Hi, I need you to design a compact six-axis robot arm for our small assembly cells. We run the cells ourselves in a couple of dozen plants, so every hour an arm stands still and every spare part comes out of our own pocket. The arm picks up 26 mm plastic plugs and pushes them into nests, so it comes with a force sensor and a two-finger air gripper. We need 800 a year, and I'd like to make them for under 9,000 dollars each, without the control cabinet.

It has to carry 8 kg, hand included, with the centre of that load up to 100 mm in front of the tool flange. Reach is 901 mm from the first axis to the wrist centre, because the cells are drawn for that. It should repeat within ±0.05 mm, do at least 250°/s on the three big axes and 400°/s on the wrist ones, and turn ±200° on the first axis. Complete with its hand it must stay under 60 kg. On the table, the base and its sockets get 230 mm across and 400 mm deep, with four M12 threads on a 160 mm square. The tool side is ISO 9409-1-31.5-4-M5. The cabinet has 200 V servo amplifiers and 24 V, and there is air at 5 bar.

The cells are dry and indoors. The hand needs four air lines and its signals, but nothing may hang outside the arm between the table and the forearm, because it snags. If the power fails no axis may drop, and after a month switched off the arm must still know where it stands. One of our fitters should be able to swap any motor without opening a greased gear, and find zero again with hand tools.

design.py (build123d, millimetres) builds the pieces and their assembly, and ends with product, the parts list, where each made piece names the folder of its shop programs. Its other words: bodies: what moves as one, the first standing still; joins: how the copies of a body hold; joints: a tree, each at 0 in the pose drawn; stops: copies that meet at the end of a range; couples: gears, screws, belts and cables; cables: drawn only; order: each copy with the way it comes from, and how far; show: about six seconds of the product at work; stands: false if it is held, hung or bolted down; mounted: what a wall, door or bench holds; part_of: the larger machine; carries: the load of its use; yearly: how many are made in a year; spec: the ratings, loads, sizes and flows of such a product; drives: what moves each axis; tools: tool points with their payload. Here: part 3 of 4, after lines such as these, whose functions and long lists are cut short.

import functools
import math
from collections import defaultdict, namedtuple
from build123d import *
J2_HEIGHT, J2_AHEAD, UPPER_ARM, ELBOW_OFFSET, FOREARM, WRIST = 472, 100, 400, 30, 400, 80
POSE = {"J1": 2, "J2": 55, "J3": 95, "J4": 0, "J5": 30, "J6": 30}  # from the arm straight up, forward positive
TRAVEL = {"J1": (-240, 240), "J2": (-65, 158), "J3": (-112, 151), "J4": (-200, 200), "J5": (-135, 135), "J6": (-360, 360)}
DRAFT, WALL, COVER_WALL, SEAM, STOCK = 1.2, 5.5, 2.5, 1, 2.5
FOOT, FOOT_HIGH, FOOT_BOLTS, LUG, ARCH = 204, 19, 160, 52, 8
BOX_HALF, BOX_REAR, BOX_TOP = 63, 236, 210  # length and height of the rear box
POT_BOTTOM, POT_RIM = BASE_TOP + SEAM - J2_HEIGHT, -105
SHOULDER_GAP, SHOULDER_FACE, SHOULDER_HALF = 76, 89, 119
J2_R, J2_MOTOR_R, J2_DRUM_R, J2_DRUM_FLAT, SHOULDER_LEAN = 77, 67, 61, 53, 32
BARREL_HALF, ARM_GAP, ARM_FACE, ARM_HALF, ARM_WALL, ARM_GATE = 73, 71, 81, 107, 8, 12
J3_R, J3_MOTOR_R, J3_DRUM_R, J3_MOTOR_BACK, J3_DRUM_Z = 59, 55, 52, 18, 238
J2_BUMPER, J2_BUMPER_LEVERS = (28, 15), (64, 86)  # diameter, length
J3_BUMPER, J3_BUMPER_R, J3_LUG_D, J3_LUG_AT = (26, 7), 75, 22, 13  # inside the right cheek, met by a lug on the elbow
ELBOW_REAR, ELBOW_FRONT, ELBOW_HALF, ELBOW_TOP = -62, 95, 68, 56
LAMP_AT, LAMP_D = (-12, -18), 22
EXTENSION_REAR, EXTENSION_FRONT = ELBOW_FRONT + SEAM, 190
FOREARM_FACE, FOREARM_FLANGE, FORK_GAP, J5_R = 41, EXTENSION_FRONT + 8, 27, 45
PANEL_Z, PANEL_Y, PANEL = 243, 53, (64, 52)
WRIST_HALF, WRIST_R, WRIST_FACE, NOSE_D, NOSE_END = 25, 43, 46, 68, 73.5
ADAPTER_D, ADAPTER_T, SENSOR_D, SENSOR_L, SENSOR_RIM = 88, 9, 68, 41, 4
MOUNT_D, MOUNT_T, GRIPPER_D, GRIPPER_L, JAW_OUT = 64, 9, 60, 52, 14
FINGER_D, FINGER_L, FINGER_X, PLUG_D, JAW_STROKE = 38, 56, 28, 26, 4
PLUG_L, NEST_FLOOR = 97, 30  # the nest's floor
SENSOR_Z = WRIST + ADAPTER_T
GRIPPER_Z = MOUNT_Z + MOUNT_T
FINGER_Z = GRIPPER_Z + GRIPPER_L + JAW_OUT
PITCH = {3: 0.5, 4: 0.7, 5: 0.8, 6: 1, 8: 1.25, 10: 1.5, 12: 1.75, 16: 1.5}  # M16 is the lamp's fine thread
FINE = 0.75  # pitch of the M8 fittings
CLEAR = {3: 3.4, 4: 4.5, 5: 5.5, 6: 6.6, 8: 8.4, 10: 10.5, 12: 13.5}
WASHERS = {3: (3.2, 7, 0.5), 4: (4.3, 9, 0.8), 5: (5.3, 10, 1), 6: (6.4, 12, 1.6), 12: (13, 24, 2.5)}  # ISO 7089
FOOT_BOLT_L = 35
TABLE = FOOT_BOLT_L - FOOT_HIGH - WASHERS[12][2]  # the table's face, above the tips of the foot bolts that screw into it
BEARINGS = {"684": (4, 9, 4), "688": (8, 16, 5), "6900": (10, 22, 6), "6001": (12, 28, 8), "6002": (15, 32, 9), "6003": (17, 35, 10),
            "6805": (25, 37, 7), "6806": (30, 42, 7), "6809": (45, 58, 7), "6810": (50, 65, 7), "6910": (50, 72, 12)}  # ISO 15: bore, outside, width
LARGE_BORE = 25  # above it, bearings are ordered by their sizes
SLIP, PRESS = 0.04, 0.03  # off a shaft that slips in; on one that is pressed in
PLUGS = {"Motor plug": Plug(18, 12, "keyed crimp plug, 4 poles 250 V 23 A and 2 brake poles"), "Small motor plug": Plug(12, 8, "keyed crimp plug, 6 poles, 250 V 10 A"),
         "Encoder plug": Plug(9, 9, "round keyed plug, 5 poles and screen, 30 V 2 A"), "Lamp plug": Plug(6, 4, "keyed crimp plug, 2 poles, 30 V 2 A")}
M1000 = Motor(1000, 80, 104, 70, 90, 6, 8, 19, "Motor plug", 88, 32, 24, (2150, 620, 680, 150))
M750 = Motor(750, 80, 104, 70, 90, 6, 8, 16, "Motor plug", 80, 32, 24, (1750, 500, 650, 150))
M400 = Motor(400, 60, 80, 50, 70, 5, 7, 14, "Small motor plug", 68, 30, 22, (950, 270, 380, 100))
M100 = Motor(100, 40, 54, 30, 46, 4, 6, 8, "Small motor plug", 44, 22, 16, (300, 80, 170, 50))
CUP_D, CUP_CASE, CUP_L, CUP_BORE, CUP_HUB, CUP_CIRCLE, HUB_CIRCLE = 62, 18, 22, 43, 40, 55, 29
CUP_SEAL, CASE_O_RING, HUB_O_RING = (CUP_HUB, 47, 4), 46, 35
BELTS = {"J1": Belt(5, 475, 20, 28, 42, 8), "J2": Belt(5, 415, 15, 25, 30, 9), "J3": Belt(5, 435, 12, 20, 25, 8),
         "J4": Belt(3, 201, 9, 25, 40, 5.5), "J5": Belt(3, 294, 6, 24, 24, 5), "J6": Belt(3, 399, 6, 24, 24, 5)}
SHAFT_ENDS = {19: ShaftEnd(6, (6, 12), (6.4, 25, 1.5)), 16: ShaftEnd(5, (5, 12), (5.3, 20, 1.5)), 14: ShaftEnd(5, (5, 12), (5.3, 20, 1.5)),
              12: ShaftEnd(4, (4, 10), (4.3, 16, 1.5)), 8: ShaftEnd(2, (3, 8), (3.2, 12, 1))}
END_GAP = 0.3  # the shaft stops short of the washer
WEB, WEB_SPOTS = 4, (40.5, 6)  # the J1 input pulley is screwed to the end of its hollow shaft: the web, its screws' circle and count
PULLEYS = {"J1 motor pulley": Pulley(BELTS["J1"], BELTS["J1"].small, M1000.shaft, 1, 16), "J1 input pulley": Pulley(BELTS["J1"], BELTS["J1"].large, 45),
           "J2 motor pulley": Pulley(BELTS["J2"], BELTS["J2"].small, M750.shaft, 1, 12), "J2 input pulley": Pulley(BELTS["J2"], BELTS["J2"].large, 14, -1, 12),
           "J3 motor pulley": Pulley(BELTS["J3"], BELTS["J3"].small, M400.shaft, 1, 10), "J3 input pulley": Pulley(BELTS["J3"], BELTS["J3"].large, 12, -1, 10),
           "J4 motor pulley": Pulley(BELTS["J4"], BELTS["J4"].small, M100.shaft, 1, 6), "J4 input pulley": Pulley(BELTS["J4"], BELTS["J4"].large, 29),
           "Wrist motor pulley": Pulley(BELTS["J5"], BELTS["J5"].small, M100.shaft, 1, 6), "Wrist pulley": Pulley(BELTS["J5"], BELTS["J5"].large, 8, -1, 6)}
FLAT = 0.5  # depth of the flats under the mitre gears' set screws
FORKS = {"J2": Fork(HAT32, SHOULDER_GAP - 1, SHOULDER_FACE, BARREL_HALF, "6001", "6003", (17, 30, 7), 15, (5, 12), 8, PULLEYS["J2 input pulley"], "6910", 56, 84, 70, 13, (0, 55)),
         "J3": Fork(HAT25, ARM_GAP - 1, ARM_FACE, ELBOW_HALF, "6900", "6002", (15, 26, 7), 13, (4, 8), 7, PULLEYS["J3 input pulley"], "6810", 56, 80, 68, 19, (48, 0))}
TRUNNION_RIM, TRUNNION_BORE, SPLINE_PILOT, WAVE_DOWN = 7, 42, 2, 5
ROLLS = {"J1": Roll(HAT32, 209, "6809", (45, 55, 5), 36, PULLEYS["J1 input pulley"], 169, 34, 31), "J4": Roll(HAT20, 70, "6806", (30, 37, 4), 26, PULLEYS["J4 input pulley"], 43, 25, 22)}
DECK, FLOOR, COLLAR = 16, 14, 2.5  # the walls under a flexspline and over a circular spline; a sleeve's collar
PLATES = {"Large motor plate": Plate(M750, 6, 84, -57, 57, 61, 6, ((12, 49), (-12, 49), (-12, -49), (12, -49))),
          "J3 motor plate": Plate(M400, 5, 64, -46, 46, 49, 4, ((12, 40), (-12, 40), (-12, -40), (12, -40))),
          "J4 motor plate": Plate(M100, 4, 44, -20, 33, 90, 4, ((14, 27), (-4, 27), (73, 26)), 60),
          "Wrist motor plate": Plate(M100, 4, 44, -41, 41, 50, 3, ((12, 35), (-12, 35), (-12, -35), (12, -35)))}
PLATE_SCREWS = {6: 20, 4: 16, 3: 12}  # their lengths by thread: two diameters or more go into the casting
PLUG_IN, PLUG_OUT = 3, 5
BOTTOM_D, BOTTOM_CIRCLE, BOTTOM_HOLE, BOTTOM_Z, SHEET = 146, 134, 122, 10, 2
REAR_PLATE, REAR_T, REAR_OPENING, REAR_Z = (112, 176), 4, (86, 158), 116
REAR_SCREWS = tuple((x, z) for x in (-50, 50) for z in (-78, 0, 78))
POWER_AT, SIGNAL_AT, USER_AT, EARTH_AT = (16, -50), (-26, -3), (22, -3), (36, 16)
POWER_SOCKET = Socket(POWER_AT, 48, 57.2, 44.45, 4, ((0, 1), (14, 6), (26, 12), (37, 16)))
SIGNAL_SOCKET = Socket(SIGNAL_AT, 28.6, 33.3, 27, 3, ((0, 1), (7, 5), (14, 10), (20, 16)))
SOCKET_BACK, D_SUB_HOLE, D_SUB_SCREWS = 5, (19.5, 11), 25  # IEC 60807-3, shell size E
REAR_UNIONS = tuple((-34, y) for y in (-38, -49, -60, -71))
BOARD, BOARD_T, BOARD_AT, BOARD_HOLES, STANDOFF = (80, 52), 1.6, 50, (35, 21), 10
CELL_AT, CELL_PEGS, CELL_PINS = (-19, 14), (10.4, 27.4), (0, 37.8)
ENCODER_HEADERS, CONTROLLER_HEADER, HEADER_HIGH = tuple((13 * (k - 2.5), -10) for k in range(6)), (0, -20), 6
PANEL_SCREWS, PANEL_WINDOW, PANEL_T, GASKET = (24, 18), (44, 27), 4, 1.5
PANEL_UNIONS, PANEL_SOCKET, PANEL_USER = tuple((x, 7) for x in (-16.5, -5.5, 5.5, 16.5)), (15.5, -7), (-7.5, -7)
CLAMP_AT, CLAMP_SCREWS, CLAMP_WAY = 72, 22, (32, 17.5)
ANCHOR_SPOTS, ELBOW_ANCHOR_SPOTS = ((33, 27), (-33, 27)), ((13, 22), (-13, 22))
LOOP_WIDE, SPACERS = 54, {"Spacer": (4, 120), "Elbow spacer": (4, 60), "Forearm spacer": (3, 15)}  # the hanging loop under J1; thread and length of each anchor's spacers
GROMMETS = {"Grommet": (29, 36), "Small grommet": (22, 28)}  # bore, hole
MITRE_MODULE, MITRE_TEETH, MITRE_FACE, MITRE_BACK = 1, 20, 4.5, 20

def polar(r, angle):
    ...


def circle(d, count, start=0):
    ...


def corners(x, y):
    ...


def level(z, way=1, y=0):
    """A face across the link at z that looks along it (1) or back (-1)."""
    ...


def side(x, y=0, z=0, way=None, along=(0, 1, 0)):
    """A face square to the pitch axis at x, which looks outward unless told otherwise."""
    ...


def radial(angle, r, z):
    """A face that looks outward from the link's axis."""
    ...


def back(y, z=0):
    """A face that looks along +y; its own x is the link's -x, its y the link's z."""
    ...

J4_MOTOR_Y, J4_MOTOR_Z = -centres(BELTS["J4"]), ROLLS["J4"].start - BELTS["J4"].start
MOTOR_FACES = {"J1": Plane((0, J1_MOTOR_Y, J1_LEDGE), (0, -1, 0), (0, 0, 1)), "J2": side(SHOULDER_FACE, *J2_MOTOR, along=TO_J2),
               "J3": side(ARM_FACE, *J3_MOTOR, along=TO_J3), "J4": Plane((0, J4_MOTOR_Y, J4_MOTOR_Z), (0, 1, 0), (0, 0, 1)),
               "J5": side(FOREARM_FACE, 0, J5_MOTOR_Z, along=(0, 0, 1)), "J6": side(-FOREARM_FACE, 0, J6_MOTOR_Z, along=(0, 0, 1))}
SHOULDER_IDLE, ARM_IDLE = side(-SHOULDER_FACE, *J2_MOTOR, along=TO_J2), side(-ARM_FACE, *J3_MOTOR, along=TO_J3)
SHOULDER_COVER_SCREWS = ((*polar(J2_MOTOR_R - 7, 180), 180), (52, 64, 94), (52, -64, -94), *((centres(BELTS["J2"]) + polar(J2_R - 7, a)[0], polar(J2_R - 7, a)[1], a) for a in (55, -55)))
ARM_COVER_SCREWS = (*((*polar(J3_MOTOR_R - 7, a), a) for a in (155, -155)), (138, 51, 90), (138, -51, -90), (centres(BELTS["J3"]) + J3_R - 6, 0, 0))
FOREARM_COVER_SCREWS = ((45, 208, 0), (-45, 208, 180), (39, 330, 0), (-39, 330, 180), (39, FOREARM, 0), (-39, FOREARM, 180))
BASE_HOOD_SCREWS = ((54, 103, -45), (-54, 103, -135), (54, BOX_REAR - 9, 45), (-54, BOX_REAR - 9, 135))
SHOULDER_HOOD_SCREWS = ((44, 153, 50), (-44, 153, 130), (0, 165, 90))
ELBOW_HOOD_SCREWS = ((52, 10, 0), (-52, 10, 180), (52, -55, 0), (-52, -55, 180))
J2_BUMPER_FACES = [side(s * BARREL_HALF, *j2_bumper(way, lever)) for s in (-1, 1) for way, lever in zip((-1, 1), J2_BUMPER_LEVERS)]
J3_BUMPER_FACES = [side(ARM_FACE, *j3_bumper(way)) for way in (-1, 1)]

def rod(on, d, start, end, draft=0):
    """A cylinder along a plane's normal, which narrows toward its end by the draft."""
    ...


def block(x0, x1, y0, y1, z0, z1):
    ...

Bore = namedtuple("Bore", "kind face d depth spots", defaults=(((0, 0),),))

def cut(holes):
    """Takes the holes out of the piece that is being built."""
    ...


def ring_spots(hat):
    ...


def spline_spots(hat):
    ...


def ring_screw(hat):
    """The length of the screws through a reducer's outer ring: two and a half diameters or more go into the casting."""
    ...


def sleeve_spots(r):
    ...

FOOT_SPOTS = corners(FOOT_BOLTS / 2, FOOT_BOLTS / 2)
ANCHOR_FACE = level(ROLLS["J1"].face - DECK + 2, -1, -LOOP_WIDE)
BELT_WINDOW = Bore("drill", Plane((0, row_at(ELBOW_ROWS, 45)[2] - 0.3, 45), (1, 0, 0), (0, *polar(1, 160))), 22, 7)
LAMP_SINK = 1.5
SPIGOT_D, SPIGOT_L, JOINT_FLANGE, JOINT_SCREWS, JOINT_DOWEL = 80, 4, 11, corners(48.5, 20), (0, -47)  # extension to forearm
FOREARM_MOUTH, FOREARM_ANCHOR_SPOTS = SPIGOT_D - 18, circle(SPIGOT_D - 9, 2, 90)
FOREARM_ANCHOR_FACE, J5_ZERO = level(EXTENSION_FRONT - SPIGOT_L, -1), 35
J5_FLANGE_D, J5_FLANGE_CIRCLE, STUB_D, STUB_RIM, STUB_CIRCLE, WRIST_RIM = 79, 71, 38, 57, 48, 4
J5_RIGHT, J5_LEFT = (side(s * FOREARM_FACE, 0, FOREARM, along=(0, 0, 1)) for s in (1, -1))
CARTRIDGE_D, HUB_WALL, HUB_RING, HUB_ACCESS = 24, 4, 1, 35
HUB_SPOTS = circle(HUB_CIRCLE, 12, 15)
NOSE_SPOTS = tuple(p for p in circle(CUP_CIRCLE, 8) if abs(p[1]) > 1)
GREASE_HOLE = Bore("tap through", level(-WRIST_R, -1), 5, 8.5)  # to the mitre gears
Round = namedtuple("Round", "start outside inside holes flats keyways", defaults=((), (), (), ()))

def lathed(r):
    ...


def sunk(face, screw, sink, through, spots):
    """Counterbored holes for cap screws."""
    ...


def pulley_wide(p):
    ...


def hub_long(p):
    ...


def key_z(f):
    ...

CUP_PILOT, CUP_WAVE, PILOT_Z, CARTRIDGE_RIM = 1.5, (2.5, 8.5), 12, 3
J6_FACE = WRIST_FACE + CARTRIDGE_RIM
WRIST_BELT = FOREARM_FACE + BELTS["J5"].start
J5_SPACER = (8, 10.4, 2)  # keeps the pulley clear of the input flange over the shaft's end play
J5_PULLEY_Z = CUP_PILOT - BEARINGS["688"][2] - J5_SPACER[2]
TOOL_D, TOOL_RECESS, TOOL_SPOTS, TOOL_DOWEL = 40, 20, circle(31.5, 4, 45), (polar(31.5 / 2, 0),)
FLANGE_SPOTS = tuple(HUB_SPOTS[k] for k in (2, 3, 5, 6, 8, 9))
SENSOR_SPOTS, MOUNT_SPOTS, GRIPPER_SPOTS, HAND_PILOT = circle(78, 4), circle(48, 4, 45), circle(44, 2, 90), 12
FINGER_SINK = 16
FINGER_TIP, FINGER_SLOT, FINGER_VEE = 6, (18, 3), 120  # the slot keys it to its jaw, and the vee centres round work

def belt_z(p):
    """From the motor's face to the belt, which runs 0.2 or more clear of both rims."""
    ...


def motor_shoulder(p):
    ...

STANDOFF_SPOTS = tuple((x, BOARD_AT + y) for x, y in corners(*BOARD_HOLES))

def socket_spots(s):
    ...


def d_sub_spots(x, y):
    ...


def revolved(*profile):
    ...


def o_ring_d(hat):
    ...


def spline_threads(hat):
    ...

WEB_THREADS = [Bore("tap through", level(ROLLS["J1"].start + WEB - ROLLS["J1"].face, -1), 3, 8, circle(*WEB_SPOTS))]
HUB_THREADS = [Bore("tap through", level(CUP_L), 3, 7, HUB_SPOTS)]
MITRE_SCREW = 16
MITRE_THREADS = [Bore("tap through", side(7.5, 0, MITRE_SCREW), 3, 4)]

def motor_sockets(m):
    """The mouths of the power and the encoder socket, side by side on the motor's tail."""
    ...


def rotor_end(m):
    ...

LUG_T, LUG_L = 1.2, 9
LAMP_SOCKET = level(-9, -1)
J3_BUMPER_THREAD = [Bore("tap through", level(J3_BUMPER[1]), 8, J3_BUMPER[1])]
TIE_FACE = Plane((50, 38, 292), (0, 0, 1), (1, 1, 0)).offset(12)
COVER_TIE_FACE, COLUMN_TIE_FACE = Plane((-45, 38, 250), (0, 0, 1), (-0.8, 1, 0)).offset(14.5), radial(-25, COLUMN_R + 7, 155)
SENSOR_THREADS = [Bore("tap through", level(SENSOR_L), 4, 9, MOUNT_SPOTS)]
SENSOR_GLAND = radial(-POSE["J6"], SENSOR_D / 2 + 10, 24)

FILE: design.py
def make_force_sensor():
    with BuildPart() as sensor:
        add(lathed(Round(-3, ((HAND_PILOT - SLIP, 0), (ADAPTER_D, SENSOR_RIM), (SENSOR_D, SENSOR_L - 5), (SENSOR_D - 3, SENSOR_L - 4), (SENSOR_D, SENSOR_L), (HAND_PILOT - SLIP, SENSOR_L + 3)))))
        add(rod(SENSOR_GLAND, 9, -12, 0))
        cut([*SENSOR_THREADS, Bore("drill", level(SENSOR_RIM), CLEAR[4], SENSOR_RIM, SENSOR_SPOTS)])
    return sensor.part


GRIPPER_PORTS = [radial(200, GRIPPER_D / 2 + 8, z) for z in (14, 30)]
JAW_THREADS = [Bore("tap through", level(GRIPPER_L + JAW_OUT + 3.5), 5, 11, ((FINGER_X, 0),))]


def jaw_slider(play, inward, outward):
    """A jaw's T-shaped guide and the lug on which its piston works, or the room for them."""
    z = GRIPPER_L
    return [block(8 - inward, 29 + outward, -9 - play, 9 + play, z - 9 - play, z - 4 + play), block(8 - inward, 29 + outward, -6 - play, 6 + play, z - 5, z + 1),
            block(10 - inward, 16 + outward, -4 - play, 4 + play, z - 18 - play, z - 8)]


def make_gripper():
    with BuildPart() as gripper:
        add(lathed(Round(-3, ((HAND_PILOT - SLIP, 0), (GRIPPER_D, GRIPPER_L)), holes=sunk(level(GRIPPER_L), 4, 4.5, GRIPPER_L, GRIPPER_SPOTS))))
        add([rod(port, 9, -10, 0) for port in GRIPPER_PORTS])
        add([rod(port, 2.5, -14, 0) for port in GRIPPER_PORTS], mode=Mode.SUBTRACT)
        add([room.rotate(Axis.Z, a) for a in (0, 180) for room in jaw_slider(0.04, 1, JAW_STROKE)], mode=Mode.SUBTRACT)
        add([rod(Plane((x, y, 0)), 4.5, 0, GRIPPER_L) for x, y in circle(GRIPPER_D - 3, 4, 55)], mode=Mode.SUBTRACT)  # grooves for reed switches
    return gripper.part


def make_jaw():
    with BuildPart() as jaw:
        add([*jaw_slider(0, 0, 0), block(15, FINGER_X + 10, (SLIP - FINGER_SLOT[0]) / 2, (FINGER_SLOT[0] - SLIP) / 2, GRIPPER_L + 0.5, GRIPPER_L + JAW_OUT)])
        add(rod(Plane((FINGER_X, 0, GRIPPER_L + JAW_OUT)), HAND_PILOT - SLIP, 0, 3.5))
        cut(JAW_THREADS)
    return jaw.part


def make_workpiece():
    return revolved((0, 3), (PLUG_D - 2, 3), (PLUG_D, 4), (PLUG_D, 63), (32, 63), (34, 64), (34, PLUG_L - 2), (31, PLUG_L), (0, PLUG_L))


def make_nest():
    return revolved((0, 0), (76, 0), (76, 7), (74, 8), (46, 8), (46, 65), (44, 66), (36, 66), (34.2, 64), (34.2, NEST_FLOOR), (0, NEST_FLOOR))


# ================================================================ the links in the pose
FRAME = {"base": Pos(0, 0, TABLE)}
FRAME["shoulder"] = FRAME["base"] * Rot(0, 0, POSE["J1"]) * Pos(0, -J2_AHEAD, J2_HEIGHT)
FRAME["upper arm"] = FRAME["shoulder"] * Rot(POSE["J2"], 0, 0)
FRAME["elbow"] = FRAME["upper arm"] * Pos(0, 0, UPPER_ARM) * Rot(POSE["J3"], 0, 0) * Pos(0, ELBOW_OFFSET, 0)
FRAME["forearm"] = FRAME["elbow"] * Rot(0, 0, POSE["J4"])
FRAME["wrist"] = FRAME["forearm"] * Pos(0, 0, FOREARM) * Rot(POSE["J5"], 0, 0)
FRAME["hand"] = FRAME["wrist"] * Rot(0, 0, POSE["J6"])
FLIP = Rot(180, 0, 0)

places, pieces, bodies, joins, joints, couples, order = defaultdict(list), {}, defaultdict(list), [], [], [], []
benches = [order]


def at(link, plane=Plane.XY):
    return FRAME[link] * plane.location


def point(where, *p):
    return (where * Pos(*p)).position


def way(where, *v):
    return point(where, *v) - where.position


def listed(v):
    return [round(c, 5) for c in v]


def made(piece, material, finish):
    pieces[piece] = {"folder": piece.lower().replace(" ", "_"), "material": material, "finish": finish}
    return piece


def bought(piece, name, tapped=(), threads=(), **more):
    threads = [*threads] + [{"male": False, "d": h.d, "pitch": PITCH[h.d], "from": listed(point(h.face.location, x, y, 0)), "to": listed(point(h.face.location, x, y, -h.depth))} for h in tapped for x, y in h.spots]
    pieces[piece] = {"bought": name, **({"threads": threads} if threads else {}), **more}
    return piece


def male(d, length, pitch=None):
    return [{"male": True, "d": d, "pitch": pitch or PITCH[d], "from": [0, 0, 0], "to": [0, 0, -length]}]


def place(piece, body, where):
    places[piece].append(where)
    bodies[body].append(f"{piece}-{len(places[piece])}")
    return bodies[body][-1]


def put(names, source=None, travel=0, *shifts):
    """The next step of the assembly: the copies come in from that direction. shifts: their last moves, told from their place outward."""
    way_in = {"path": [*map(listed, shifts), listed(source * travel)]} if shifts else {"from": listed(source), "travel": travel} if travel else {}
    benches[-1].append({"put": list(names), **way_in})
    return names


def fit(piece, body, where, travel=0, source=(0, 0, 1)):
    """Places one copy, which comes in along its own z (from -z if travel is negative)."""
    return put([place(piece, body, where)], way(where, *source) * math.copysign(1, travel), abs(travel))[0]


def aside():
    """The steps that follow build a group on the bench."""
    benches.append([])


def bring(group, source, travel, *shifts):
    steps = benches.pop()
    benches[-1].append({"group": group, "steps": steps})
    put(["@" + group], source, travel, *shifts)


# Cap screws are of class 12.9. Set screws, and all screws of reducers, trunnions, motors, pulleys, stops and the hand, go in with thread locker.
# In and on the castings they are drawn to 7 kN (M5), 4.4 kN (M4) and 2.5 kN (M3); at that, friction holds 1.7 times each joint's peak torque or more.
SCREW_NAMES = {"ISO4762": "Cap screw", "ISO7380": "Button screw", "ISO4026": "Set screw"}


def screws(body, face, spots, d, length, travel=40, standard="ISO4762", washer=False):
    if washer:
        put([place(bought(f"Washer M{d}", f"ISO7089 M{d}"), body, face * Pos(s[0], s[1])) for s in spots], way(face, 0, 0, 1), travel)
        face = face * Pos(0, 0, WASHERS[d][2])
    piece = bought(f"{SCREW_NAMES[standard]} M{d}x{length}", f"{standard} M{d}x{length}")
    return put([place(piece, body, face * Pos(s[0], s[1])) for s in spots], way(face, 0, 0, 1), travel)


def set_screw(body, where, shaft, z, d, length, travel=30):
    screws(body, where * side(shaft / 2 - FLAT + length, 0, z).location, ((0, 0),), d, length, travel, "ISO4026")


def bearing(name, where, housing, shaft, pressed_to, travel, tight="inner"):
    """A ball bearing with two contact seals. housing, shaft: the body of each ring. The tight ring is pressed home by its own face; the other slides."""
    sold = {"name": "sealed ball bearing {} {} x {} x {}".format(name, *BEARINGS[name]), "material": "bearing steel 100Cr6", "finish": "steel"} if BEARINGS[name][0] > LARGE_BORE else {"name": f"BEARING {name}"}
    rings = {ring: place(bought(f"Bearing {name} {ring} ring", **sold), body, where) for ring, body in (("outer", housing), ("inner", shaft))}
    joins.append([rings[tight], pressed_to, "press"])
    put(rings.values(), way(where, 0, 0, math.copysign(1, travel)), abs(travel))


def lip_seal(size, body, where, housing, travel):
    name = "{}x{}x{}".format(*size)
    joins.append([fit(bought(f"Lip seal {name}", f"radial shaft seal {name} NBR", material="rubber NBR", finish="black rubber"), body, where, travel), housing, "press"])


def hinge(name, on, moves, where):
    joints.append({"name": name, "type": "hinge", "on": on, "moves": moves, "at": listed(where.position), "axis": listed(way(where, 0, 0, 1)),
                   **({"range": [end - POSE[name] for end in TRAVEL[name]]} if name in TRAVEL else {})})


CAST, PAINT, PLASTIC = "aluminium A356", "#e9e9e6 paint", "#ecece8 plastic"  # walls, threads and screw seats are sized for A356 as cast
ALLOY, STEEL, SHEET_STEEL, ACETAL = "aluminium 6061-T6", "steel C45", "mild steel S235", "acetal (POM)"
RATIOS = {"J1": 80, "J2": 100, "J3": 80, "J4": 50, "J5": 80, "J6": 50}
motors, sockets = {}, {}


def o_ring(bore, cord, body, where, travel):
    fit(bought(f"O-ring {bore}x{cord}", f"ORING {bore}x{cord}"), body, where, travel)

def hat_reducer(j, hat, ring, spline, wave, wave_grams, travel):
    """ring, spline, wave: body and place of the three parts. A hollow wave generator takes its bearings on the bench; a solid one is handed back, to go in on its shaft."""
    name = f"strain wave reducer size {hat.size}, {RATIOS[j]}:1, hat type with crossed roller bearing" + ", hollow shaft" * (j in ROLLS)
    o_ring(o_ring_d(hat), 1.5, ring[0], ring[1] * Pos(0, 0, 0.6), travel)
    parts = [place(bought(f"{j} {part}", name, tapped, material="steel", finish=finish, grams=grams), *where)
             for part, tapped, finish, grams, where in (("flexspline", (), "blackened steel", hat.grams[0], ring), ("circular spline", spline_threads(hat), "steel", hat.grams[1], spline),
                                                        ("wave generator", WEB_THREADS * (j == "J1"), "steel", wave_grams, wave))]
    if j in ROLLS:
        aside()
        put(parts)
        for z, reach in ((-BEARINGS[ROLLS[j].bearing][2], -45), (hat.length, 20)):
            bearing(ROLLS[j].bearing, ring[1] * Pos(0, 0, z), (ring if z < 0 else spline)[0], wave[0], parts[2], reach)
        bring(f"{j} reducer", way(ring[1], 0, 0, 1), travel + 40)
    else:
        put(parts[:2], way(ring[1], 0, 0, 1), travel + 40)
    screws(ring[0], ring[1] * Pos(0, 0, hat.ring), ring_spots(hat), hat.screw, ring_screw(hat), travel)
    o_ring(hat.cup + 5.5, 1, spline[0], spline[1] * Pos(0, 0, hat.length - 0.4), travel)
    couples.append({"follows": f"{j} input", "drive": j, "ratio": RATIOS[j] + 1 if j in ROLLS else -RATIOS[j], "between": [parts[2], parts[j in ROLLS]], "unit": True})
    return parts[2]


def fit_pulley(name, body, shoulder):
    """Key, pulley, washer and screw go on to a shaft's end. shoulder: its z points to that end, its x to the keyway."""
    p = PULLEYS[name]
    e, end = SHAFT_ENDS[p.bore], shoulder * Pos(0, 0, hub_long(p))
    fit(bought("Key {}x{}".format(e.key, p.key), "parallel key DIN 6885 AB {0} x {0} x {1}".format(e.key, p.key), material="steel C45", finish="steel"), body,
        end * side(p.bore / 2 - 0.6 * e.key, 0, -END_GAP).location, 20, (0, 1, 0))
    wheel = fit(made(name, ALLOY, "aluminium"), body, shoulder if p.outer > 0 else shoulder * Pos(0, 0, pulley_wide(p)) * FLIP, 30 * p.outer)
    fit(bought(f"End washer M{e.screw[0]}", "large steel washer {} x {} x {}".format(*e.washer), material="steel", finish="zinc steel"), body, end, 20)
    screws(body, end * Pos(0, 0, e.washer[2]), ((0, 0),), *e.screw, 30, "ISO7380")
    return wheel


def belt_drive(j, link, m, plate_name, small, driven, turn, travel, behind=False):
    """Motor, plate and pulley are built up on the bench, set in, and shifted until the belt is taut. behind: the belt lies beyond the motor, and goes in before it."""
    face, plate, b, rotor = at(link, MOTOR_FACES[j]), PLATES[plate_name], BELTS[j], f"{j} rotor"
    case, name = face * Rot(0, 0, turn), f"AC servo motor 200 V {m.watts} W with 24 V holding brake and absolute encoder"
    belt = place(bought(f"{j} belt", f"timing belt HTD {b.length}-{b.pitch}M-{b.width}", material="rubber CR", finish="black rubber"), link, face * Pos(0, 0, belt_z(PULLEYS[small])))
    loop_on = [{"put": [belt], "in_place": "wound"}]
    order.extend(loop_on * behind)
    aside()
    parts = put([place(bought(f"{part} {m.watts} W", name, rotor_end(m)[2:] * (body == rotor), material="steel", finish=finish, grams=grams), body, where) for (part, finish, body, where), grams in
                 zip((("Motor", "black paint", link, case), ("Rotor", "steel", rotor, face), ("Brake", "dark grey paint", link, case), ("Encoder", "#8a1f1a plastic", link, case)), m.grams)])
    fit(made(plate_name, SHEET_STEEL, "zinc steel"), link, face, 40)
    screws(link, face * Pos(0, 0, -m.flange) * FLIP, circle(m.circle, 4, 45), m.screw, m.flange + plate.thick, 160)
    wheel = fit_pulley(small, rotor, face * Pos(0, 0, motor_shoulder(PULLEYS[small])))
    bring(f"{j} motor", way(face, 0, 0, -1 if behind else 1), travel)
    order.extend(loop_on * (not behind))
    seat, spots = (face * FLIP, [(x, -y) for x, y in plate.slots]) if behind else (face * Pos(0, 0, plate.thick), plate.slots)
    screws(link, seat, spots, plate.screw, PLATE_SCREWS[plate.screw], travel, washer=True)
    hinge(rotor, link, rotor, face)
    couples.append({"follows": rotor, "drive": driven[0], "between": [wheel, driven[1]], "belt": belt})
    motors[j] = parts[:2]
    for lead, plug, mouth in zip(("power", "encoder"), (m.plug, "Encoder plug"), motor_sockets(m)):
        sockets[f"{j} {lead}"] = plug, link, case * mouth.location, parts[3]


def roll_joint(j, link, housing, moves, spline, wave_grams, reach):
    """J1 and J4, as far as the reducer's output face."""
    r, shaft = ROLLS[j], f"{j} input"
    face = at(link, level(r.face))
    hinge(j, link, moves, face)
    hinge(shaft, link, shaft, face)
    lip_seal(r.seal, link, face * Pos(0, 0, -BEARINGS[r.bearing][2] - r.seal[2] - 1), housing, 60)
    wave = hat_reducer(j, r.hat, (link, face), (moves, spline), (shaft, face), wave_grams, 60)
    wheel = fit(made(f"{j} input pulley", ALLOY, "aluminium"), shaft, at(link, level(r.start + pulley_wide(r.pulley))) * FLIP, reach)
    if j == "J1":
        screws(shaft, at(link, level(r.start, -1)), circle(*WEB_SPOTS), 3, 10, reach)
    else:
        joins.append([wheel, wave, "press"])  # with the shaft's other end on the press's table
    return shaft, wheel


def roll_output(j, link, spline, travel):
    r = ROLLS[j]
    floor = spline * Pos(0, 0, r.hat.length + FLOOR)
    fit(made(f"{j} screw ring", SHEET_STEEL, "zinc steel"), link, floor, travel)
    screws(link, floor * Pos(0, 0, SHEET), spline_spots(r.hat), r.hat.screw, 25, travel)
    fit(made(f"{j} sleeve", ACETAL, "white plastic"), link, spline * Pos(0, 0, -r.face), travel + 110)
    screws(link, floor * Pos(0, 0, COLLAR), sleeve_spots(r), 3, 6, travel, "ISO7380")


def fork_joint(j, link, moves, casting, z, y, wave_grams, source):
    """J2 and J3: the link takes its reducer on the bench and slides into the fork; shaft, flange and trunnion follow from the sides."""
    f, shaft = FORKS[j], f"{j} input"
    right, left, inner = at(link, side(0, 0, z, 1)), at(link, side(0, 0, z, -1)), at(moves, side(0, y, 0, 1))
    floor, tip = Pos(0, 0, f.gap - f.hat.length), left * Pos(0, 0, f.half - BEARINGS[f.support][2])
    hinge(j, link, moves, right)
    hinge(shaft, link, shaft, right * Pos(0, 0, f.gap))
    aside()
    barrel = fit(made(casting, CAST, PAINT), moves, at(moves))
    wave = hat_reducer(j, f.hat, (moves, inner * floor), (link, right * floor), (shaft, right * floor), wave_grams, 70)
    bearing(f.support, tip, moves, link, barrel, 30, "outer")
    bring(moves, source, 220)  # it slides in 1 mm to the left, clear of its O-ring, and is then drawn up
    aside()
    spindle = fit(made(f"{j} input shaft", STEEL, "steel"), shaft, right)
    key = fit(bought(f"{j} key", "parallel key DIN 6885 A {0} x {0} x {1}".format(*f.key), material="steel C45", finish="steel"), shaft, right * side(f.seat / 2 - 0.6 * f.key[0], 0, key_z(f)).location, 15)
    put([wave], way(right, 0, 0, -1), 60)
    joins.extend([[key, spindle, "press"], [wave, spindle, "press"]])
    bearing(f.far, inner * floor * Pos(0, 0, -BEARINGS[f.far][2]), moves, shaft, spindle, -20)
    bearing(f.near, right * Pos(0, 0, f.gap - SPLINE_PILOT), link, shaft, spindle, 50)
    bring(f"{j} shaft", way(right, 0, 0, 1), 90)
    o_ring(f.hat.cup + 4, 1.5, link, right * Pos(0, 0, f.cheek - 0.6), 40)
    aside()
    flange = fit(made(f"{j} input flange", ALLOY, "aluminium"), link, right)
    lip_seal(f.seal, link, right * Pos(0, 0, f.cheek + f.flange) * FLIP, flange, -20)
    bring(f"{j} flange", way(right, 0, 0, 1), 60)
    screws(link, right * Pos(0, 0, f.cheek + f.flange - f.hat.screw), spline_spots(f.hat), f.hat.screw, 5 * f.hat.screw, 60)
    aside()
    stub = fit(made(f"{j} trunnion", STEEL, "blackened steel"), link, left)
    for mouth in (tip * FLIP, left * Pos(0, 0, f.cheek + TRUNNION_RIM)):
        joins.append([fit(bought("Cable bush", f"flanged nylon cable bush for a {TRUNNION_BORE} mm bore", material="PA6", finish="black plastic"), link, mouth, 20), stub, "press"])
    bring(f"{j} trunnion", way(left, 0, 0, 1), 50)
    screws(link, left * Pos(0, 0, f.cheek + TRUNNION_RIM - f.hat.screw), circle(f.circle, 6, 30), f.hat.screw, 12)
    return shaft, fit_pulley(f"{j} input pulley", shaft, right * Pos(0, 0, f.cheek + f.pulley.belt.start))


def fit_anchor(name, link, face, spots, spacer, grommet, travel, *shifts):
    """A plate on two spacers. Its split grommet grips the harness, which is taped up to a tight fit there."""
    d, long = SPACERS[spacer]
    piece = bought(spacer, f"hexagon spacer M{d} x {long}, male and female", [Bore("tap through", level(long), d, 9)], male(d, 6), material="steel", finish="zinc steel")
    put([place(piece, link, face * Pos(*s)) for s in spots], way(face, 0, 0, 1), travel + long)
    aside()
    plate = fit(made(name, SHEET_STEEL, "zinc steel"), link, face * Pos(0, 0, long))
    sold = "split rubber grommet, bore {}, for a {} mm hole".format(*GROMMETS[grommet])
    joins.append([fit(bought(grommet, sold, material="rubber NBR", finish="black rubber"), link, face * Pos(0, 0, long), 15), plate, "snap"])
    bring(f"{link} anchor", way(face, 0, 0, 1), travel, *shifts)
    screws(link, face * Pos(0, 0, long + SHEET), spots, d, 8, travel, "ISO7380")


def user_socket(link, face, spot):
    fit(bought("User socket", "D-sub socket, 15 poles, high density, 30 V 1 A", material="steel", finish="nickel", grams=8), link, face * Pos(*spot), 20)
    screws(link, face * Pos(0, 0, 1), d_sub_spots(*spot), 3, 5, 20, "ISO7380")


def cup_reducer(j, case, output):
    """Hands back its case with the cup, and its wave generator, which goes in on its shaft."""
    name = f"strain wave reducer size 17, {RATIOS[j]}:1, flat cup type with crossed roller bearing"
    *unit, wave = (place(bought(f"{j} circular spline", name, material="steel", finish="blackened steel", grams=230), *case),
                   place(bought(f"{j} flexspline", name, HUB_THREADS, material="steel", finish="steel", grams=130), *output),
                   place(bought(f"{j} wave generator", name, material="steel", finish="steel", grams=50), f"{j} input", case[1]))
    joins.append([wave, f"{j} input shaft-1", "press"])
    couples.append({"follows": f"{j} input", "drive": j, "ratio": -RATIOS[j], "between": [wave, unit[1]], "unit": True})
    return unit, wave


def seal_cup(unit, case, output):
    """A lip seal between case and hub, and an O-ring on the hub's face."""
    lip_seal(CUP_SEAL, case[0], case[1] * Pos(0, 0, CUP_CASE) * FLIP, unit[0], -15)
    o_ring(HUB_O_RING, 1, output, case[1] * Pos(0, 0, CUP_L - 0.4), 15)


def mitre_gear(body, where):
    gear = fit(bought("Mitre gear", f"hardened mitre bevel gear, module {MITRE_MODULE}, {MITRE_TEETH} teeth, bore 8", MITRE_THREADS, material="steel C45", finish="blackened steel"), body, where, -25)
    set_screw(body, where, 8, MITRE_SCREW, 3, 4)
    return gear


def fit_cover(name, link, where, face, spots, d, travel):
    put([place(made(name, "ABS", PLASTIC), link, where)], way(face, 0, 0, 1), travel)
    screws(link, face * Pos(0, 0, COVER_WALL), spots, d, 8, travel, "ISO7380")


def unions(body, face, spots):
    piece = bought("Air union", "push-in bulkhead union for 4 mm tube, M8 x 0.75", material="brass", finish="nickel", threads=male(8, 5, FINE))
    put([place(piece, body, face * Pos(*s)) for s in spots], way(face, 0, 0, 1), 30)


# ---------------------------------------------------------------- base and J1
fit(made("Base", CAST, PAINT), "base", at("base"))
put([place(bought("Washer M12", "ISO7089 M12"), "base", at("base") * Pos(x, y, FOOT_HIGH)) for x, y in FOOT_SPOTS], Vector(0, 0, 1), 260)
foot_bolts = put([place(bought("Foot bolt", f"ISO4762 M12x{FOOT_BOLT_L}", hosted=True, finish="steel"), "base",
                        at("base") * Pos(x, y, FOOT_HIGH + WASHERS[12][2])) for x, y in FOOT_SPOTS], Vector(0, 0, 1), 300)
J1_SPLINE = at("shoulder", level(ROLLS["J1"].face - J2_HEIGHT, 1, J2_AHEAD))
belt_drive("J1", "base", M1000, "Large motor plate", "J1 motor pulley", roll_joint("J1", "base", "Base-1", "shoulder", J1_SPLINE, 700, 230), 0, 220)
fit_anchor("Harness anchor", "base", at("base", ANCHOR_FACE), ANCHOR_SPOTS, "Spacer", "Grommet", 100, (0, LOOP_WIDE - 10, -10))
fit(made("Shoulder", CAST, PAINT), "shoulder", at("shoulder"), 40)
roll_output("J1", "shoulder", J1_SPLINE, 320)

# ---------------------------------------------------------------- J2 and J3
belt_drive("J2", "shoulder", M750, "Large motor plate", "J2 motor pulley", fork_joint("J2", "shoulder", "upper arm", "Upper arm", 0, 0, 420, way(at("upper arm"), 0, 0, 1)), -90, 170)
for face in J2_BUMPER_FACES:
    fit(bought("Stop bumper", "urethane stop bumper on a steel bush, {} x {}, for M10".format(*J2_BUMPER), material="steel", finish="#dcdad0 rubber", grams=16), "upper arm", at("upper arm", face), 40)
    screws("upper arm", at("upper arm", face.offset(J2_BUMPER[1])), ((0, 0),), 10, 30, 50, "ISO7380")
for face in J3_BUMPER_FACES:
    fit(bought("J3 bumper", "urethane stop bumper on a steel core, {} x {}, tapped M8".format(*J3_BUMPER), J3_BUMPER_THREAD, material="steel", finish="#dcdad0 rubber", grams=9),
        "upper arm", at("upper arm", face.offset(ARM_GAP - ARM_FACE)) * FLIP, 20)
    screws("upper arm", at("upper arm", face), ((0, 0),), 8, 16)
belt_drive("J3", "upper arm", M400, "J3 motor plate", "J3 motor pulley", fork_joint("J3", "upper arm", "elbow", "Elbow", UPPER_ARM, -ELBOW_OFFSET, 200, way(at("upper arm"), 0, 0, 1)), 180, 170)

# ---------------------------------------------------------------- J4, extension and forearm
J4_SPLINE = at("forearm", level(ROLLS["J4"].face))
belt_drive("J4", "elbow", M100, "J4 motor plate", "J4 motor pulley", roll_joint("J4", "elbow", "Elbow-1", "forearm", J4_SPLINE, 190, 130), 90, 130, behind=True)
joins.append([fit(bought("Window plug", f"rubber blanking plug for a {BELT_WINDOW.d} mm hole", material="rubber NBR", finish="white rubber"), "elbow", at("elbow", BELT_WINDOW.face), 10), "Elbow-1", "press"])
fit_anchor("Elbow anchor", "elbow", at("elbow", level(J4_MOTOR_Z, -1)), ELBOW_ANCHOR_SPOTS, "Elbow spacer", "Small grommet", 60)
fit(made("Extension", CAST, PAINT), "forearm", at("forearm"), 40)
roll_output("J4", "forearm", J4_SPLINE, 100)
joins.append([fit(bought("Dowel 4x10", "ISO2338 4x10"), "forearm", at("forearm") * Pos(*JOINT_DOWEL, EXTENSION_FRONT - 5.5), 20), "Extension-1", "press"])
aside()
fit(made("Forearm", CAST, PAINT), "forearm", at("forearm"))
fit_anchor("Forearm anchor", "forearm", at("forearm", FOREARM_ANCHOR_FACE), FOREARM_ANCHOR_SPOTS, "Forearm spacer", "Small grommet", 20)
bring("forearm", way(at("forearm"), 0, 0, 1), 40)
screws("forearm", at("forearm", level(FOREARM_FLANGE)), JOINT_SCREWS, 5, 20, 270, washer=True)

# ---------------------------------------------------------------- J5
J5_AXIS = at("forearm", side(0, 0, FOREARM, 1))
J5_CASE, J5_HUB = at("forearm", J5_RIGHT) * FLIP, at("wrist", side(FOREARM_FACE, way=-1))
hinge("J5", "forearm", "wrist", J5_AXIS)
hinge("J5 input", "forearm", "J5 input", at("forearm", J5_RIGHT))
put([place(made("Wrist", CAST, PAINT), "wrist", at("wrist"))], way(at("wrist"), 0, 0, 1), 110)
unit, wave = cup_reducer("J5", ("forearm", J5_CASE), ("wrist", J5_HUB))
aside()
fit(made("J5 input shaft", STEEL, "steel"), "J5 input", J5_CASE)
put([wave], way(J5_CASE, 0, 0, 1), 25)
bearing("684", J5_CASE * Pos(0, 0, PILOT_Z), "wrist", "J5 input", "J5 input shaft-1", 15)
bearing("688", J5_CASE * Pos(0, 0, CUP_PILOT - 5), "forearm", "J5 input", "J5 input shaft-1", -25)
put(unit, way(J5_CASE, 0, 0, 1), 30)
seal_cup(unit, ("forearm", J5_CASE), "wrist")
o_ring(CASE_O_RING, 1, "forearm", J5_CASE * Pos(0, 0, 0.4), -25)
fit(made("J5 input flange", STEEL, "blackened steel"), "forearm", J5_CASE, -25)
screws("forearm", J5_CASE * Pos(0, 0, CUP_CASE - 2), circle(CUP_CIRCLE, 8), 3, 20)
bring("J5 reducer", way(J5_AXIS, 0, 0, 1), 60)
screws("forearm", at("forearm", J5_RIGHT) * Pos(0, 0, WRIST_RIM), circle(J5_FLANGE_CIRCLE, 6), 3, 10)
fit(made("J5 screw ring", SHEET_STEEL, "zinc steel"), "wrist", J5_HUB * Pos(0, 0, CUP_L + HUB_WALL), 80)
screws("wrist", J5_HUB * Pos(0, 0, CUP_L + HUB_WALL + HUB_RING), HUB_SPOTS, 3, 10, 90)

# ---------------------------------------------------------------- J6: pinion on the J5 axis, mitre gears, reducer in the nose
STUB, PINION = at("forearm", side(0, 0, FOREARM, -1, (0, 0, 1))), at("wrist", side(0, 0, 0, -1, (0, 0, 1))) * Rot(0, 0, 180 / MITRE_TEETH)
aside()
fit(made("J5 trunnion", STEEL, "blackened steel"), "forearm", STUB)
bearing("6805", STUB * Pos(0, 0, WRIST_HALF - 7), "wrist", "forearm", "J5 trunnion-1", -15)
aside()
bearing("688", STUB * Pos(0, 0, FOREARM_FACE + WRIST_RIM - 5), "forearm", "J6 pinion", fit(made("Pinion shaft", STEEL, "steel"), "J6 pinion", PINION), -45)
bring("pinion shaft", way(STUB, 0, 0, 1), 50)
bearing("688", STUB * Pos(0, 0, MITRE_BACK), "forearm", "J6 pinion", "Pinion shaft-1", -25)
pinion = mitre_gear("J6 pinion", PINION)
bring("pinion cartridge", way(STUB, 0, 0, 1), 60)
screws("forearm", at("forearm", J5_LEFT) * Pos(0, 0, WRIST_RIM), circle(STUB_CIRCLE, 4, 45), 3, 10)
J6_CASE = at("wrist", level(J6_FACE))
hinge("J6", "wrist", "hand", at("wrist", level(J6_FACE + CUP_CASE)))
hinge("J6 input", "wrist", "J6 input", J6_CASE)
# The pinion runs in the forearm's trunnion, so the J6 belt and motor turn with J5 as well; its turn is counted from the wrist
hinge("J6 pinion", "wrist", "J6 pinion", PINION * Pos(0, 0, WRIST_HALF))
o_ring(CARTRIDGE_D, 1.5, "wrist", at("wrist", level(WRIST_FACE - 0.6)), 20)
aside()
fit(made("J6 cartridge", STEEL, "blackened steel"), "wrist", J6_CASE)
aside()
bearing("688", J6_CASE * Pos(0, 0, CUP_PILOT - 5), "wrist", "J6 input", fit(made("J6 input shaft", STEEL, "steel"), "J6 input", J6_CASE), -50)
bring("J6 shaft", way(J6_CASE, 0, 0, 1), 50)
bearing("688", at("wrist", level(MITRE_BACK)), "wrist", "J6 input", "J6 input shaft-1", -25)
crown = mitre_gear("J6 input", at("wrist"))
unit, wave = cup_reducer("J6", ("wrist", J6_CASE), ("hand", at("hand", level(J6_FACE))))
put([wave], way(J6_CASE, 0, 0, 1), 20)
bring("J6 cartridge", way(J6_CASE, 0, 0, 1), 60)
o_ring(CASE_O_RING, 1, "wrist", J6_CASE * Pos(0, 0, 0.4), 25)
put(unit, way(J6_CASE, 0, 0, 1), 30)
seal_cup(unit, ("wrist", J6_CASE), "hand")
# The wrist is filled one third with reducer grease, and this screw plugs the inlet.
screws("wrist", at("wrist", GREASE_HOLE.face.offset(-0.5)), ((0, 0),), GREASE_HOLE.d, 6, 8, "ISO4026")
couples.append({"follows": "J6 pinion", "drive": "J6 input", "ratio": -1, "between": [pinion, crown]})
fit(made("Wrist nose", ALLOY, PAINT), "wrist", at("wrist"), 40)
screws("wrist", at("wrist", level(NOSE_END - 3.5)), NOSE_SPOTS, 3, 30, 50)
# The dowel is pressed in on the bench, so that the force stays off the wrist's bearings.
aside()
fit(made("Tool flange", STEEL, "steel"), "hand", at("hand"))
joins.append([fit(bought("Dowel 5x12", "ISO2338 5x12"), "hand", at("hand") * Pos(*TOOL_DOWEL[0], WRIST - 7), 20), "Tool flange-1", "press"])
bring("tool flange", way(at("hand"), 0, 0, 1), 20)
screws("hand", at("hand", level(WRIST - 4)), FLANGE_SPOTS, 3, 10)
J5_SHOULDER = J5_CASE * Pos(0, 0, J5_PULLEY_Z)
fit(bought("Shaft spacer", "steel support washer {} x {} x {}".format(*J5_SPACER), material="steel", finish="steel"), "J5 input", J5_SHOULDER, -20)
belt_drive("J5", "forearm", M100, "Wrist motor plate", "Wrist motor pulley", ("J5 input", fit_pulley("Wrist pulley", "J5 input", J5_SHOULDER * FLIP)), 90, 110)
belt_drive("J6", "forearm", M100, "Wrist motor plate", "Wrist motor pulley", ("J6 pinion", fit_pulley("Wrist pulley", "J6 pinion", PINION * Pos(0, 0, WRIST_BELT))), 180, 110)

# ---------------------------------------------------------------- connector plate, harness clamps, user panel, lamp
REAR = at("base", back(BOX_REAR, REAR_Z))
REAR_OUT = REAR * Pos(0, 0, REAR_T)
BOARD_PLACE = REAR_OUT * Pos(0, BOARD_AT, -STANDOFF) * Rot(0, 180, 0)
aside()
fit(made("Connector plate", SHEET_STEEL, "zinc steel"), "base", REAR)
for name in put([place(bought("Standoff", f"STANDOFF M3x{STANDOFF}"), "base", REAR_OUT * Pos(*s) * FLIP) for s in STANDOFF_SPOTS], way(REAR, 0, 0, 1), 15):
    joins.append([name, "Connector plate-1", "press"])  # self-clinching
board = fit(made("Battery board", "FR4", "green"), "base", BOARD_PLACE, 20)
HOLDER_PLACE = BOARD_PLACE * Pos(CELL_AT[0] + sum(CELL_PEGS) / 2, CELL_AT[1], BOARD_T)
holder = fit(bought("Cell holder", "clip holder for one 17335 cell, solder pins", material="PA6", finish="black plastic", grams=5), "base", HOLDER_PLACE, 20)
cell = fit(bought("Cell", "lithium primary cell ER17335, 3.6 V 1.7 Ah", material="steel", finish="#6a3fa0 plastic", grams=14), "base", HOLDER_PLACE * side(0, 0, 10, -1).location, 25, (0, -1, 0))
joins.extend([[holder, board, "solder"], [cell, holder, "snap"]])
screws("base", BOARD_PLACE * Pos(0, 0, BOARD_T), corners(*BOARD_HOLES), 3, 6, 30, "ISO7380")
fit(bought("Power socket", "flanged round receptacle MIL-DTL-5015 32-7, 250 V, 7 poles of 23 A and 28 of 13 A", material="zinc", finish="nickel", grams=120), "base", REAR_OUT * Pos(*POWER_AT), 20)
fit(bought("Signal socket", "flanged round receptacle MIL-DTL-26482 18-32, 32 poles of 7.5 A", material="zinc", finish="nickel", grams=50), "base", REAR_OUT * Pos(*SIGNAL_AT), 30)
for socket in (POWER_SOCKET, SIGNAL_SOCKET):
    screws("base", REAR_OUT * Pos(0, 0, 2), socket_spots(socket), socket.screw, 6, 30, "ISO7380")
user_socket("base", REAR_OUT, USER_AT)
unions("base", REAR_OUT, REAR_UNIONS)
EARTH_PLACE = REAR * Pos(*EARTH_AT) * FLIP
fit(bought("Earth lug", "crimp ring terminal M4, 1.5 mm2", material="copper", finish="nickel"), "base", EARTH_PLACE, 30)
screws("base", EARTH_PLACE * Pos(0, 0, LUG_T), ((0, 0),), 4, 6, 30, "ISO7380", washer=True)
bring("connector plate", way(REAR, 0, 0, 1), 50)
screws("base", REAR_OUT, REAR_SCREWS, 4, 10, 40, "ISO7380")
for link, idle in (("shoulder", SHOULDER_IDLE), ("upper arm", ARM_IDLE)):
    fit(bought("Harness clamp", "nylon harness saddle {} x {}".format(*CLAMP_WAY), material="PA6", finish="black plastic"), link, at(link, idle) * Pos(CLAMP_AT, 0), 30)
    screws(link, at(link, idle) * Pos(CLAMP_AT, 0, 4), ((0, CLAMP_SCREWS), (0, -CLAMP_SCREWS)), 3, 10)
PANEL_PLACE = at("forearm", back(PANEL_Y, PANEL_Z))
PANEL_TOP = PANEL_PLACE * Pos(0, 0, 0.85 * GASKET + PANEL_T)  # the gasket is squeezed by 15%
fit(made("User gasket", "rubber NBR", "black rubber"), "forearm", PANEL_PLACE, 20)
fit(made("User plate", SHEET_STEEL, "zinc steel"), "forearm", PANEL_TOP * Pos(0, 0, -PANEL_T), 20)
screws("forearm", PANEL_TOP, corners(*PANEL_SCREWS), 3, 10, 20, "ISO7380")
unions("forearm", PANEL_TOP, PANEL_UNIONS)
user_socket("forearm", PANEL_TOP, PANEL_USER)
fit(bought("Sensor socket", "M8 feed-through socket, 6 poles, 30 V 1.5 A", material="brass", finish="black plastic", threads=male(8, 5, FINE)), "forearm", PANEL_TOP * Pos(*PANEL_SOCKET), 25)
LAMP_PLACE = at("elbow", back(ELBOW_TOP - LAMP_SINK)) * Pos(-LAMP_AT[0], LAMP_AT[1])
fit(bought("Lamp", "amber LED panel lamp 24 V 0.5 W, M16 x 1.5", material="PC", finish="#ffa51e plastic", grams=12, threads=male(16, 9)), "elbow", LAMP_PLACE, 25)
sockets["lamp"] = "Lamp plug", "elbow", LAMP_PLACE * LAMP_SOCKET.location, "Lamp-1"
# The harness is drawn in with bare crimped contacts, which then click into their plugs. These go on through the base's bottom, the open hoods and the windows at the motors' tails.
for name, (plug, link, mouth, holder) in sockets.items():
    moves = {"J1": ((0, 0, 75),), "J2": ((0, 0, 75),), "lamp": ((0, 0, 8),)}.get(name.split()[0], ((0, 0, 4), (0, -26, 0), (0, 0, -15)))
    copy = place(bought(plug, PLUGS[plug].name, material="PA6", finish="white plastic"), link, mouth)
    put([copy], way(mouth, 0, -1, 0), 70, *(way(mouth, *move) for move in moves))
    joins.append([copy, holder, "press"])  # each also has a latch

# ---------------------------------------------------------------- covers
BOTTOM = at("base", level(BOTTOM_Z, -1))
fit(made("Bottom plate", SHEET_STEEL, "zinc steel"), "base", BOTTOM, 20)
screws("base", BOTTOM * Pos(0, 0, SHEET), circle(BOTTOM_CIRCLE, 4, 45), 4, 10, 30, "ISO7380")
# With the arm leaning forward, the shoulder's hood slides in from the rear, under the upper arm's barrel.
put([place(made("Shoulder hood", "ABS", PLASTIC), "shoulder", at("shoulder"))], way(at("shoulder"), 0, *polar(1, SHOULDER_LEAN)), 160, way(at("shoulder"), 0, 0, 7))
screws("shoulder", at("shoulder", level(POT_RIM + COVER_WALL)), SHOULDER_HOOD_SCREWS, 4, 8, 60, "ISO7380")
fit_cover("Base hood", "base", at("base"), at("base", level(BOX_TOP)), BASE_HOOD_SCREWS, 4, 60)
fit_cover("Elbow hood", "elbow", at("elbow"), at("elbow", level(ELBOW_REAR, -1)), ELBOW_HOOD_SCREWS, 4, 40)
for name, link, faces, spots in (("Shoulder cover", "shoulder", (MOTOR_FACES["J2"], SHOULDER_IDLE), SHOULDER_COVER_SCREWS), ("Upper arm cover", "upper arm", (MOTOR_FACES["J3"], ARM_IDLE), ARM_COVER_SCREWS)):
    for face in faces:
        fit_cover(name, link, at(link, face), at(link, face), spots, 4, 50)
for turn in (0, 180):
    half = at("forearm") * Rot(0, 0, turn)
    fit_cover("Forearm cover", "forearm", half, half * side(FOREARM_FACE).location, FOREARM_COVER_SCREWS, 3, 50)
    mount = fit(bought("Tie mount", "self-adhesive cable tie mount", material="PA6", finish="black plastic"), "forearm", half, 30, (0.7, 0.7, 0))
    joins.append([mount, f"Forearm cover-{len(places['Forearm cover'])}", "glue"])
TIE_PLACE = half * TIE_FACE.location
tie = place(bought("Cable tie", "nylon cable tie 3.6 wide", material="PA6", finish="black plastic", flexible=True), "forearm", TIE_PLACE)
order.append({"put": [tie], "in_place": "tied"})
joins.append([tie, mount, "tie"])
for name, link, face, host in (("Cover tie mount", "forearm", COVER_TIE_FACE, "Forearm cover-2"), ("Column tie mount", "base", COLUMN_TIE_FACE, "Base-1")):
    joins.append([fit(bought(name, "self-adhesive cable tie mount, natural", material="PA6", finish="#e6e2c8 plastic"), link, at(link), 30, tuple(face.z_dir)), host, "glue"])

# ---------------------------------------------------------------- force sensor and gripper
fit(made("Sensor adapter", ALLOY, "aluminium"), "hand", at("hand"), 20)
screws("hand", at("hand", level(SENSOR_Z - 5.5)), TOOL_SPOTS, 5, 10)
fit(bought("Force sensor", "six-axis force sensor 250 N, 18 N m, 24 V", SENSOR_THREADS, material="aluminium", finish="#5a524a paint", grams=480), "hand", at("hand", level(SENSOR_Z)), 20)
screws("hand", at("hand", level(SENSOR_Z + SENSOR_RIM)), SENSOR_SPOTS, 4, 12, 60)
fit(made("Gripper adapter", ALLOY, "aluminium"), "hand", at("hand"), 20)
screws("hand", at("hand", level(GRIPPER_Z - 4.5)), MOUNT_SPOTS, 4, 12)
GRIPPER_PLACE, GRIPPER_NAME = at("hand", level(GRIPPER_Z)), "air cylinder with two parallel gripper jaws, round body 60, 120 N at 5 bar"
JAWS = {"right jaw": GRIPPER_PLACE, "left jaw": GRIPPER_PLACE * Rot(0, 0, 180)}

gripper, *jaws = put([place(bought("Gripper", GRIPPER_NAME, material="aluminium", finish="aluminium", grams=370), "hand", GRIPPER_PLACE),
                      *(place(bought("Jaw", GRIPPER_NAME, JAW_THREADS, material="steel", finish="blackened steel", grams=60), jaw, where) for jaw, where in JAWS.items())], way(GRIPPER_PLACE, 0, 0, 1), 20)
screws("hand", GRIPPER_PLACE * Pos(0, 0, GRIPPER_L - 4.5), GRIPPER_SPOTS, 4, 55, 80)
for jaw, where in JAWS.items():
    root = where * Pos(FINGER_X, 0, GRIPPER_L + JAW_OUT)
    fit(made("Finger", ACETAL, "black plastic"), jaw, root, 20)
    screws(jaw, root * Pos(0, 0, FINGER_L - FINGER_SINK), ((0, 0),), 5, 45, 70)
    joints.append({"name": jaw, "type": "slide", "on": "hand", "moves": jaw, "at": listed(point(where, 18, 0, GRIPPER_L - 6)), "axis": listed(way(where, 1, 0, 0)), "range": [0, JAW_STROKE]})
# Workpiece and nest belong to the cell and are not bought with the arm; only the fingers hold the workpiece to the hand
workpiece = fit(bought("Workpiece", "acetal plug, the work in hand", material=ACETAL, finish="white plastic", prop=True), "hand", at("hand", level(FINGER_Z)), 60)
NEST_PLACE = Pos(at("hand").position.X, at("hand").position.Y, TABLE)
nest = fit(bought("Nest", "flanged steel nest for the workpiece", material="steel", finish="steel", prop=True), "base", NEST_PLACE, 100, (0, -1, 0))


# ================================================================ harness
def corner(link, *p, r=None):
    return link, point(FRAME[link], *p), r


def laid(d, finish, path):
    """A cable along straight runs between corners (body, point, radius), bent at no less than three diameters."""
    through = [[path[0][0], listed(path[0][1]), listed((path[1][1] - path[0][1]).normalized())]]
    for (_, before, _), (body, p, r), (_, after, _) in zip(path, path[1:], path[2:]):
        a, b = (p - before).normalized(), (after - p).normalized()
        half, r = math.radians(a.get_angle(b)) / 2, max(r or 0, 3.2 * d)
        if half < 0.02:
            through.append([body, listed(p), listed((a + b).normalized())])
            continue
        inward, count = (b - a * a.dot(b)).normalized(), math.ceil(half / 0.4)
        for t in (2 * half * k / count for k in range(count + 1)):
            through.append([body, listed(p + a * r * (math.sin(t) - math.tan(half)) + inward * r * (1 - math.cos(t))), listed(a * math.cos(t) + inward * math.sin(t))])
    return {"d": d, "finish": finish, "through": [*through, [path[-1][0], listed(path[-1][1]), listed((path[-1][1] - path[-2][1]).normalized())]]}


# The middle of the bundle: from its anchor in a hanging loop and up J1, out through the left cheeks, in along J2 and J3, round in the elbow and along J4.
# It is held only at the three anchors and the two clamps; between them its leads lie loose and greased, and take what a twist asks from the loop, the bends and the bellies.
TRUNK = [corner("base", 0, -LOOP_WIDE, 140), corner("base", 0, -LOOP_WIDE, 74), corner("base", 0, -LOOP_WIDE, 34, r=26), corner("base", 0, 0, 34, r=26), corner("base", 0, 0, 70), corner("base", 0, 0, 160),
         corner("shoulder", 0, J2_AHEAD, -215), corner("shoulder", 0, J2_AHEAD, -182, r=30), ("shoulder", point(at("shoulder", SHOULDER_IDLE), 0, 0, 5.5), 30),
         corner("shoulder", -SHOULDER_FACE - 17.5, 0, 0, r=23), corner("upper arm", -30, 0, 0, r=30), corner("upper arm", -30, 4, 50), corner("upper arm", -30, 10, 125, r=60), corner("upper arm", -50, J3_MOTOR_BACK, 208, r=30),
         ("upper arm", point(at("upper arm", ARM_IDLE), 12, 0, 10), 30), corner("upper arm", -ARM_FACE - 16, 0, UPPER_ARM, r=21), corner("elbow", -35, -ELBOW_OFFSET, 0, r=24),
         corner("elbow", -35, -ELBOW_OFFSET, -53, r=22), corner("elbow", 0, 0, -53, r=22), *(corner("elbow", 0, 0, z) for z in (-20, -10, 10, 30)),
         *(corner("forearm", 0, 0, z) for z in (126, 143, 160, 170, 180))]
IN_SHOULDER, IN_UPPER_ARM, AT_J3, IN_FOREARM = 6, 11, 15, 26
TWISTS = {4: -52, 5: -52, 11: 14}  # after these corners the flat bundle turns, so that it lies flat under the covers
BELLIES = {21: 2.1, 24: 1.8}  # at each end of the J4 sleeve the leads belly out to this many times the bundle's width: the slack that J4's twist takes up


def strand(u, v, last):
    """The corners of the lead that lies at u, v in the bundle, up to the one after which it leaves."""
    off, path = Vector(u, -v, 0), []
    for k, ((_, before, _), (body, p, r), (_, after, _)) in enumerate(zip(TRUNK, TRUNK[1:last + 1], TRUNK[2:]), 1):
        a, b = (p - before).normalized(), (after - p).normalized()
        slide = off.dot(b) / (1 + a.dot(b))
        path.append((body, p + off * BELLIES.get(k, 1) - a * slide, r and r - off.dot((b - a * a.dot(b)).normalized())))
        off = (off - (a + b) * slide).rotate(Axis((0, 0, 0), b), TWISTS.get(k, 0))
    return path


def branch(u, v, last, run):
    """A strand that goes straight on for a run past its last corner."""
    path = strand(u, v, last)
    return [*path, (TRUNK[last + 1][0], path[-1][1] + (TRUNK[last + 1][1] - TRUNK[last][1]).normalized() * run, None)]


def leaving(link, where, start, run):
    """A lead's end on a terminal, and its first corner, straight out from there."""
    return [(link, point(where, 0, 0, z), None) for z in (start, start + run)]


def from_plate(spot, deep=SOCKET_BACK, run=16, off=(0, 0)):
    return leaving("base", REAR_OUT * Pos(*spot) * Pos(*off) * FLIP, deep, run)


def from_board(spot, run=12):
    return leaving("base", BOARD_PLACE * Pos(*spot), BOARD_T, HEADER_HIGH + run)


def to_plug(name, run, *before):
    _, link, mouth, _ = sockets[name]
    return [*(corner(link, *p) for p in before), *leaving(link, mouth, PLUG_OUT, run)[::-1]]


def to_panel(spot, deep, run):
    return [corner("forearm", -0.7 * spot[0], 28, 208), *leaving("forearm", PANEL_TOP * Pos(*spot) * FLIP, deep, run)[::-1]]


def past_motor(s, high):
    """The lane along one side of the J1 motor."""
    return [corner("base", s * 51, 188, high), corner("base", s * 51, 100, high)]


def through_arm(d, finish, start, s, high, inner, end):
    """From the rear plate past the J1 motor, over and down into the anchor, and along the bundle."""
    return laid(d, finish, [*start, *past_motor(s, high), corner("base", inner[0][1].X + s * 12, inner[0][1].Y + 30, 88 + high / 2), corner("base", inner[0][1].X, inner[0][1].Y, 88 + high / 2), *inner, *end])


# Rails, all from the controller's cabinet, whose two-channel stop circuit cuts the amplifiers and the brake supply.
# The cabinet also holds the mains breaker, a fuse for each rail, and each amplifier's overload trip:
#   200 V three-phase PWM, one amplifier an axis, by the power socket and an orange lead each:
#     J1 6 A (18 peak) on 1 mm2 and J2 4.5 A (14) on 0.75 mm2, by the socket's 23 A poles and 23 A plugs;
#     J3 2.6 A (8) on 0.5 mm2 and J4 to J6 0.9 A (2.7) on 0.25 mm2, by 13 A poles and 10 A plugs.
#   24 V brake release, one output an axis, 0.3 to 0.5 A, on a pair in the same orange lead.
#   5 V 0.6 A, and a serial pair from each amplifier to its encoder, by the signal socket and the battery board; a blue lead and a header for each encoder.
#   3.6 V backup from the board's lithium cell, 0.2 mA, behind a resistor and a blocking diode, in the encoder leads.
#   24 V 20 mA for the motor-on lamp (red lead) and 24 V 0.1 A and data for the force sensor (grey lead, user panel), by the signal socket.
#   User line: 15 cores, 30 V 1 A, between the D-subs of the base and the user panel, for a hand's switches and valves.
#   Earth: from the seventh 23 A pole to a lug on a screw of its own, and by a core of each orange lead to its motor and link.
#   Air: four 4 mm tubes at 5 bar. Two open and close the gripper, from a 5/2 valve in the cell; two are spare.
# The keyed plugs on the battery board's seven headers and behind the sensor socket are left undrawn
POWER, SIGNAL, AIR, BLACK = "#d9651e rubber", "#2a55a8 rubber", "#9fd0e8 plastic", "black rubber"
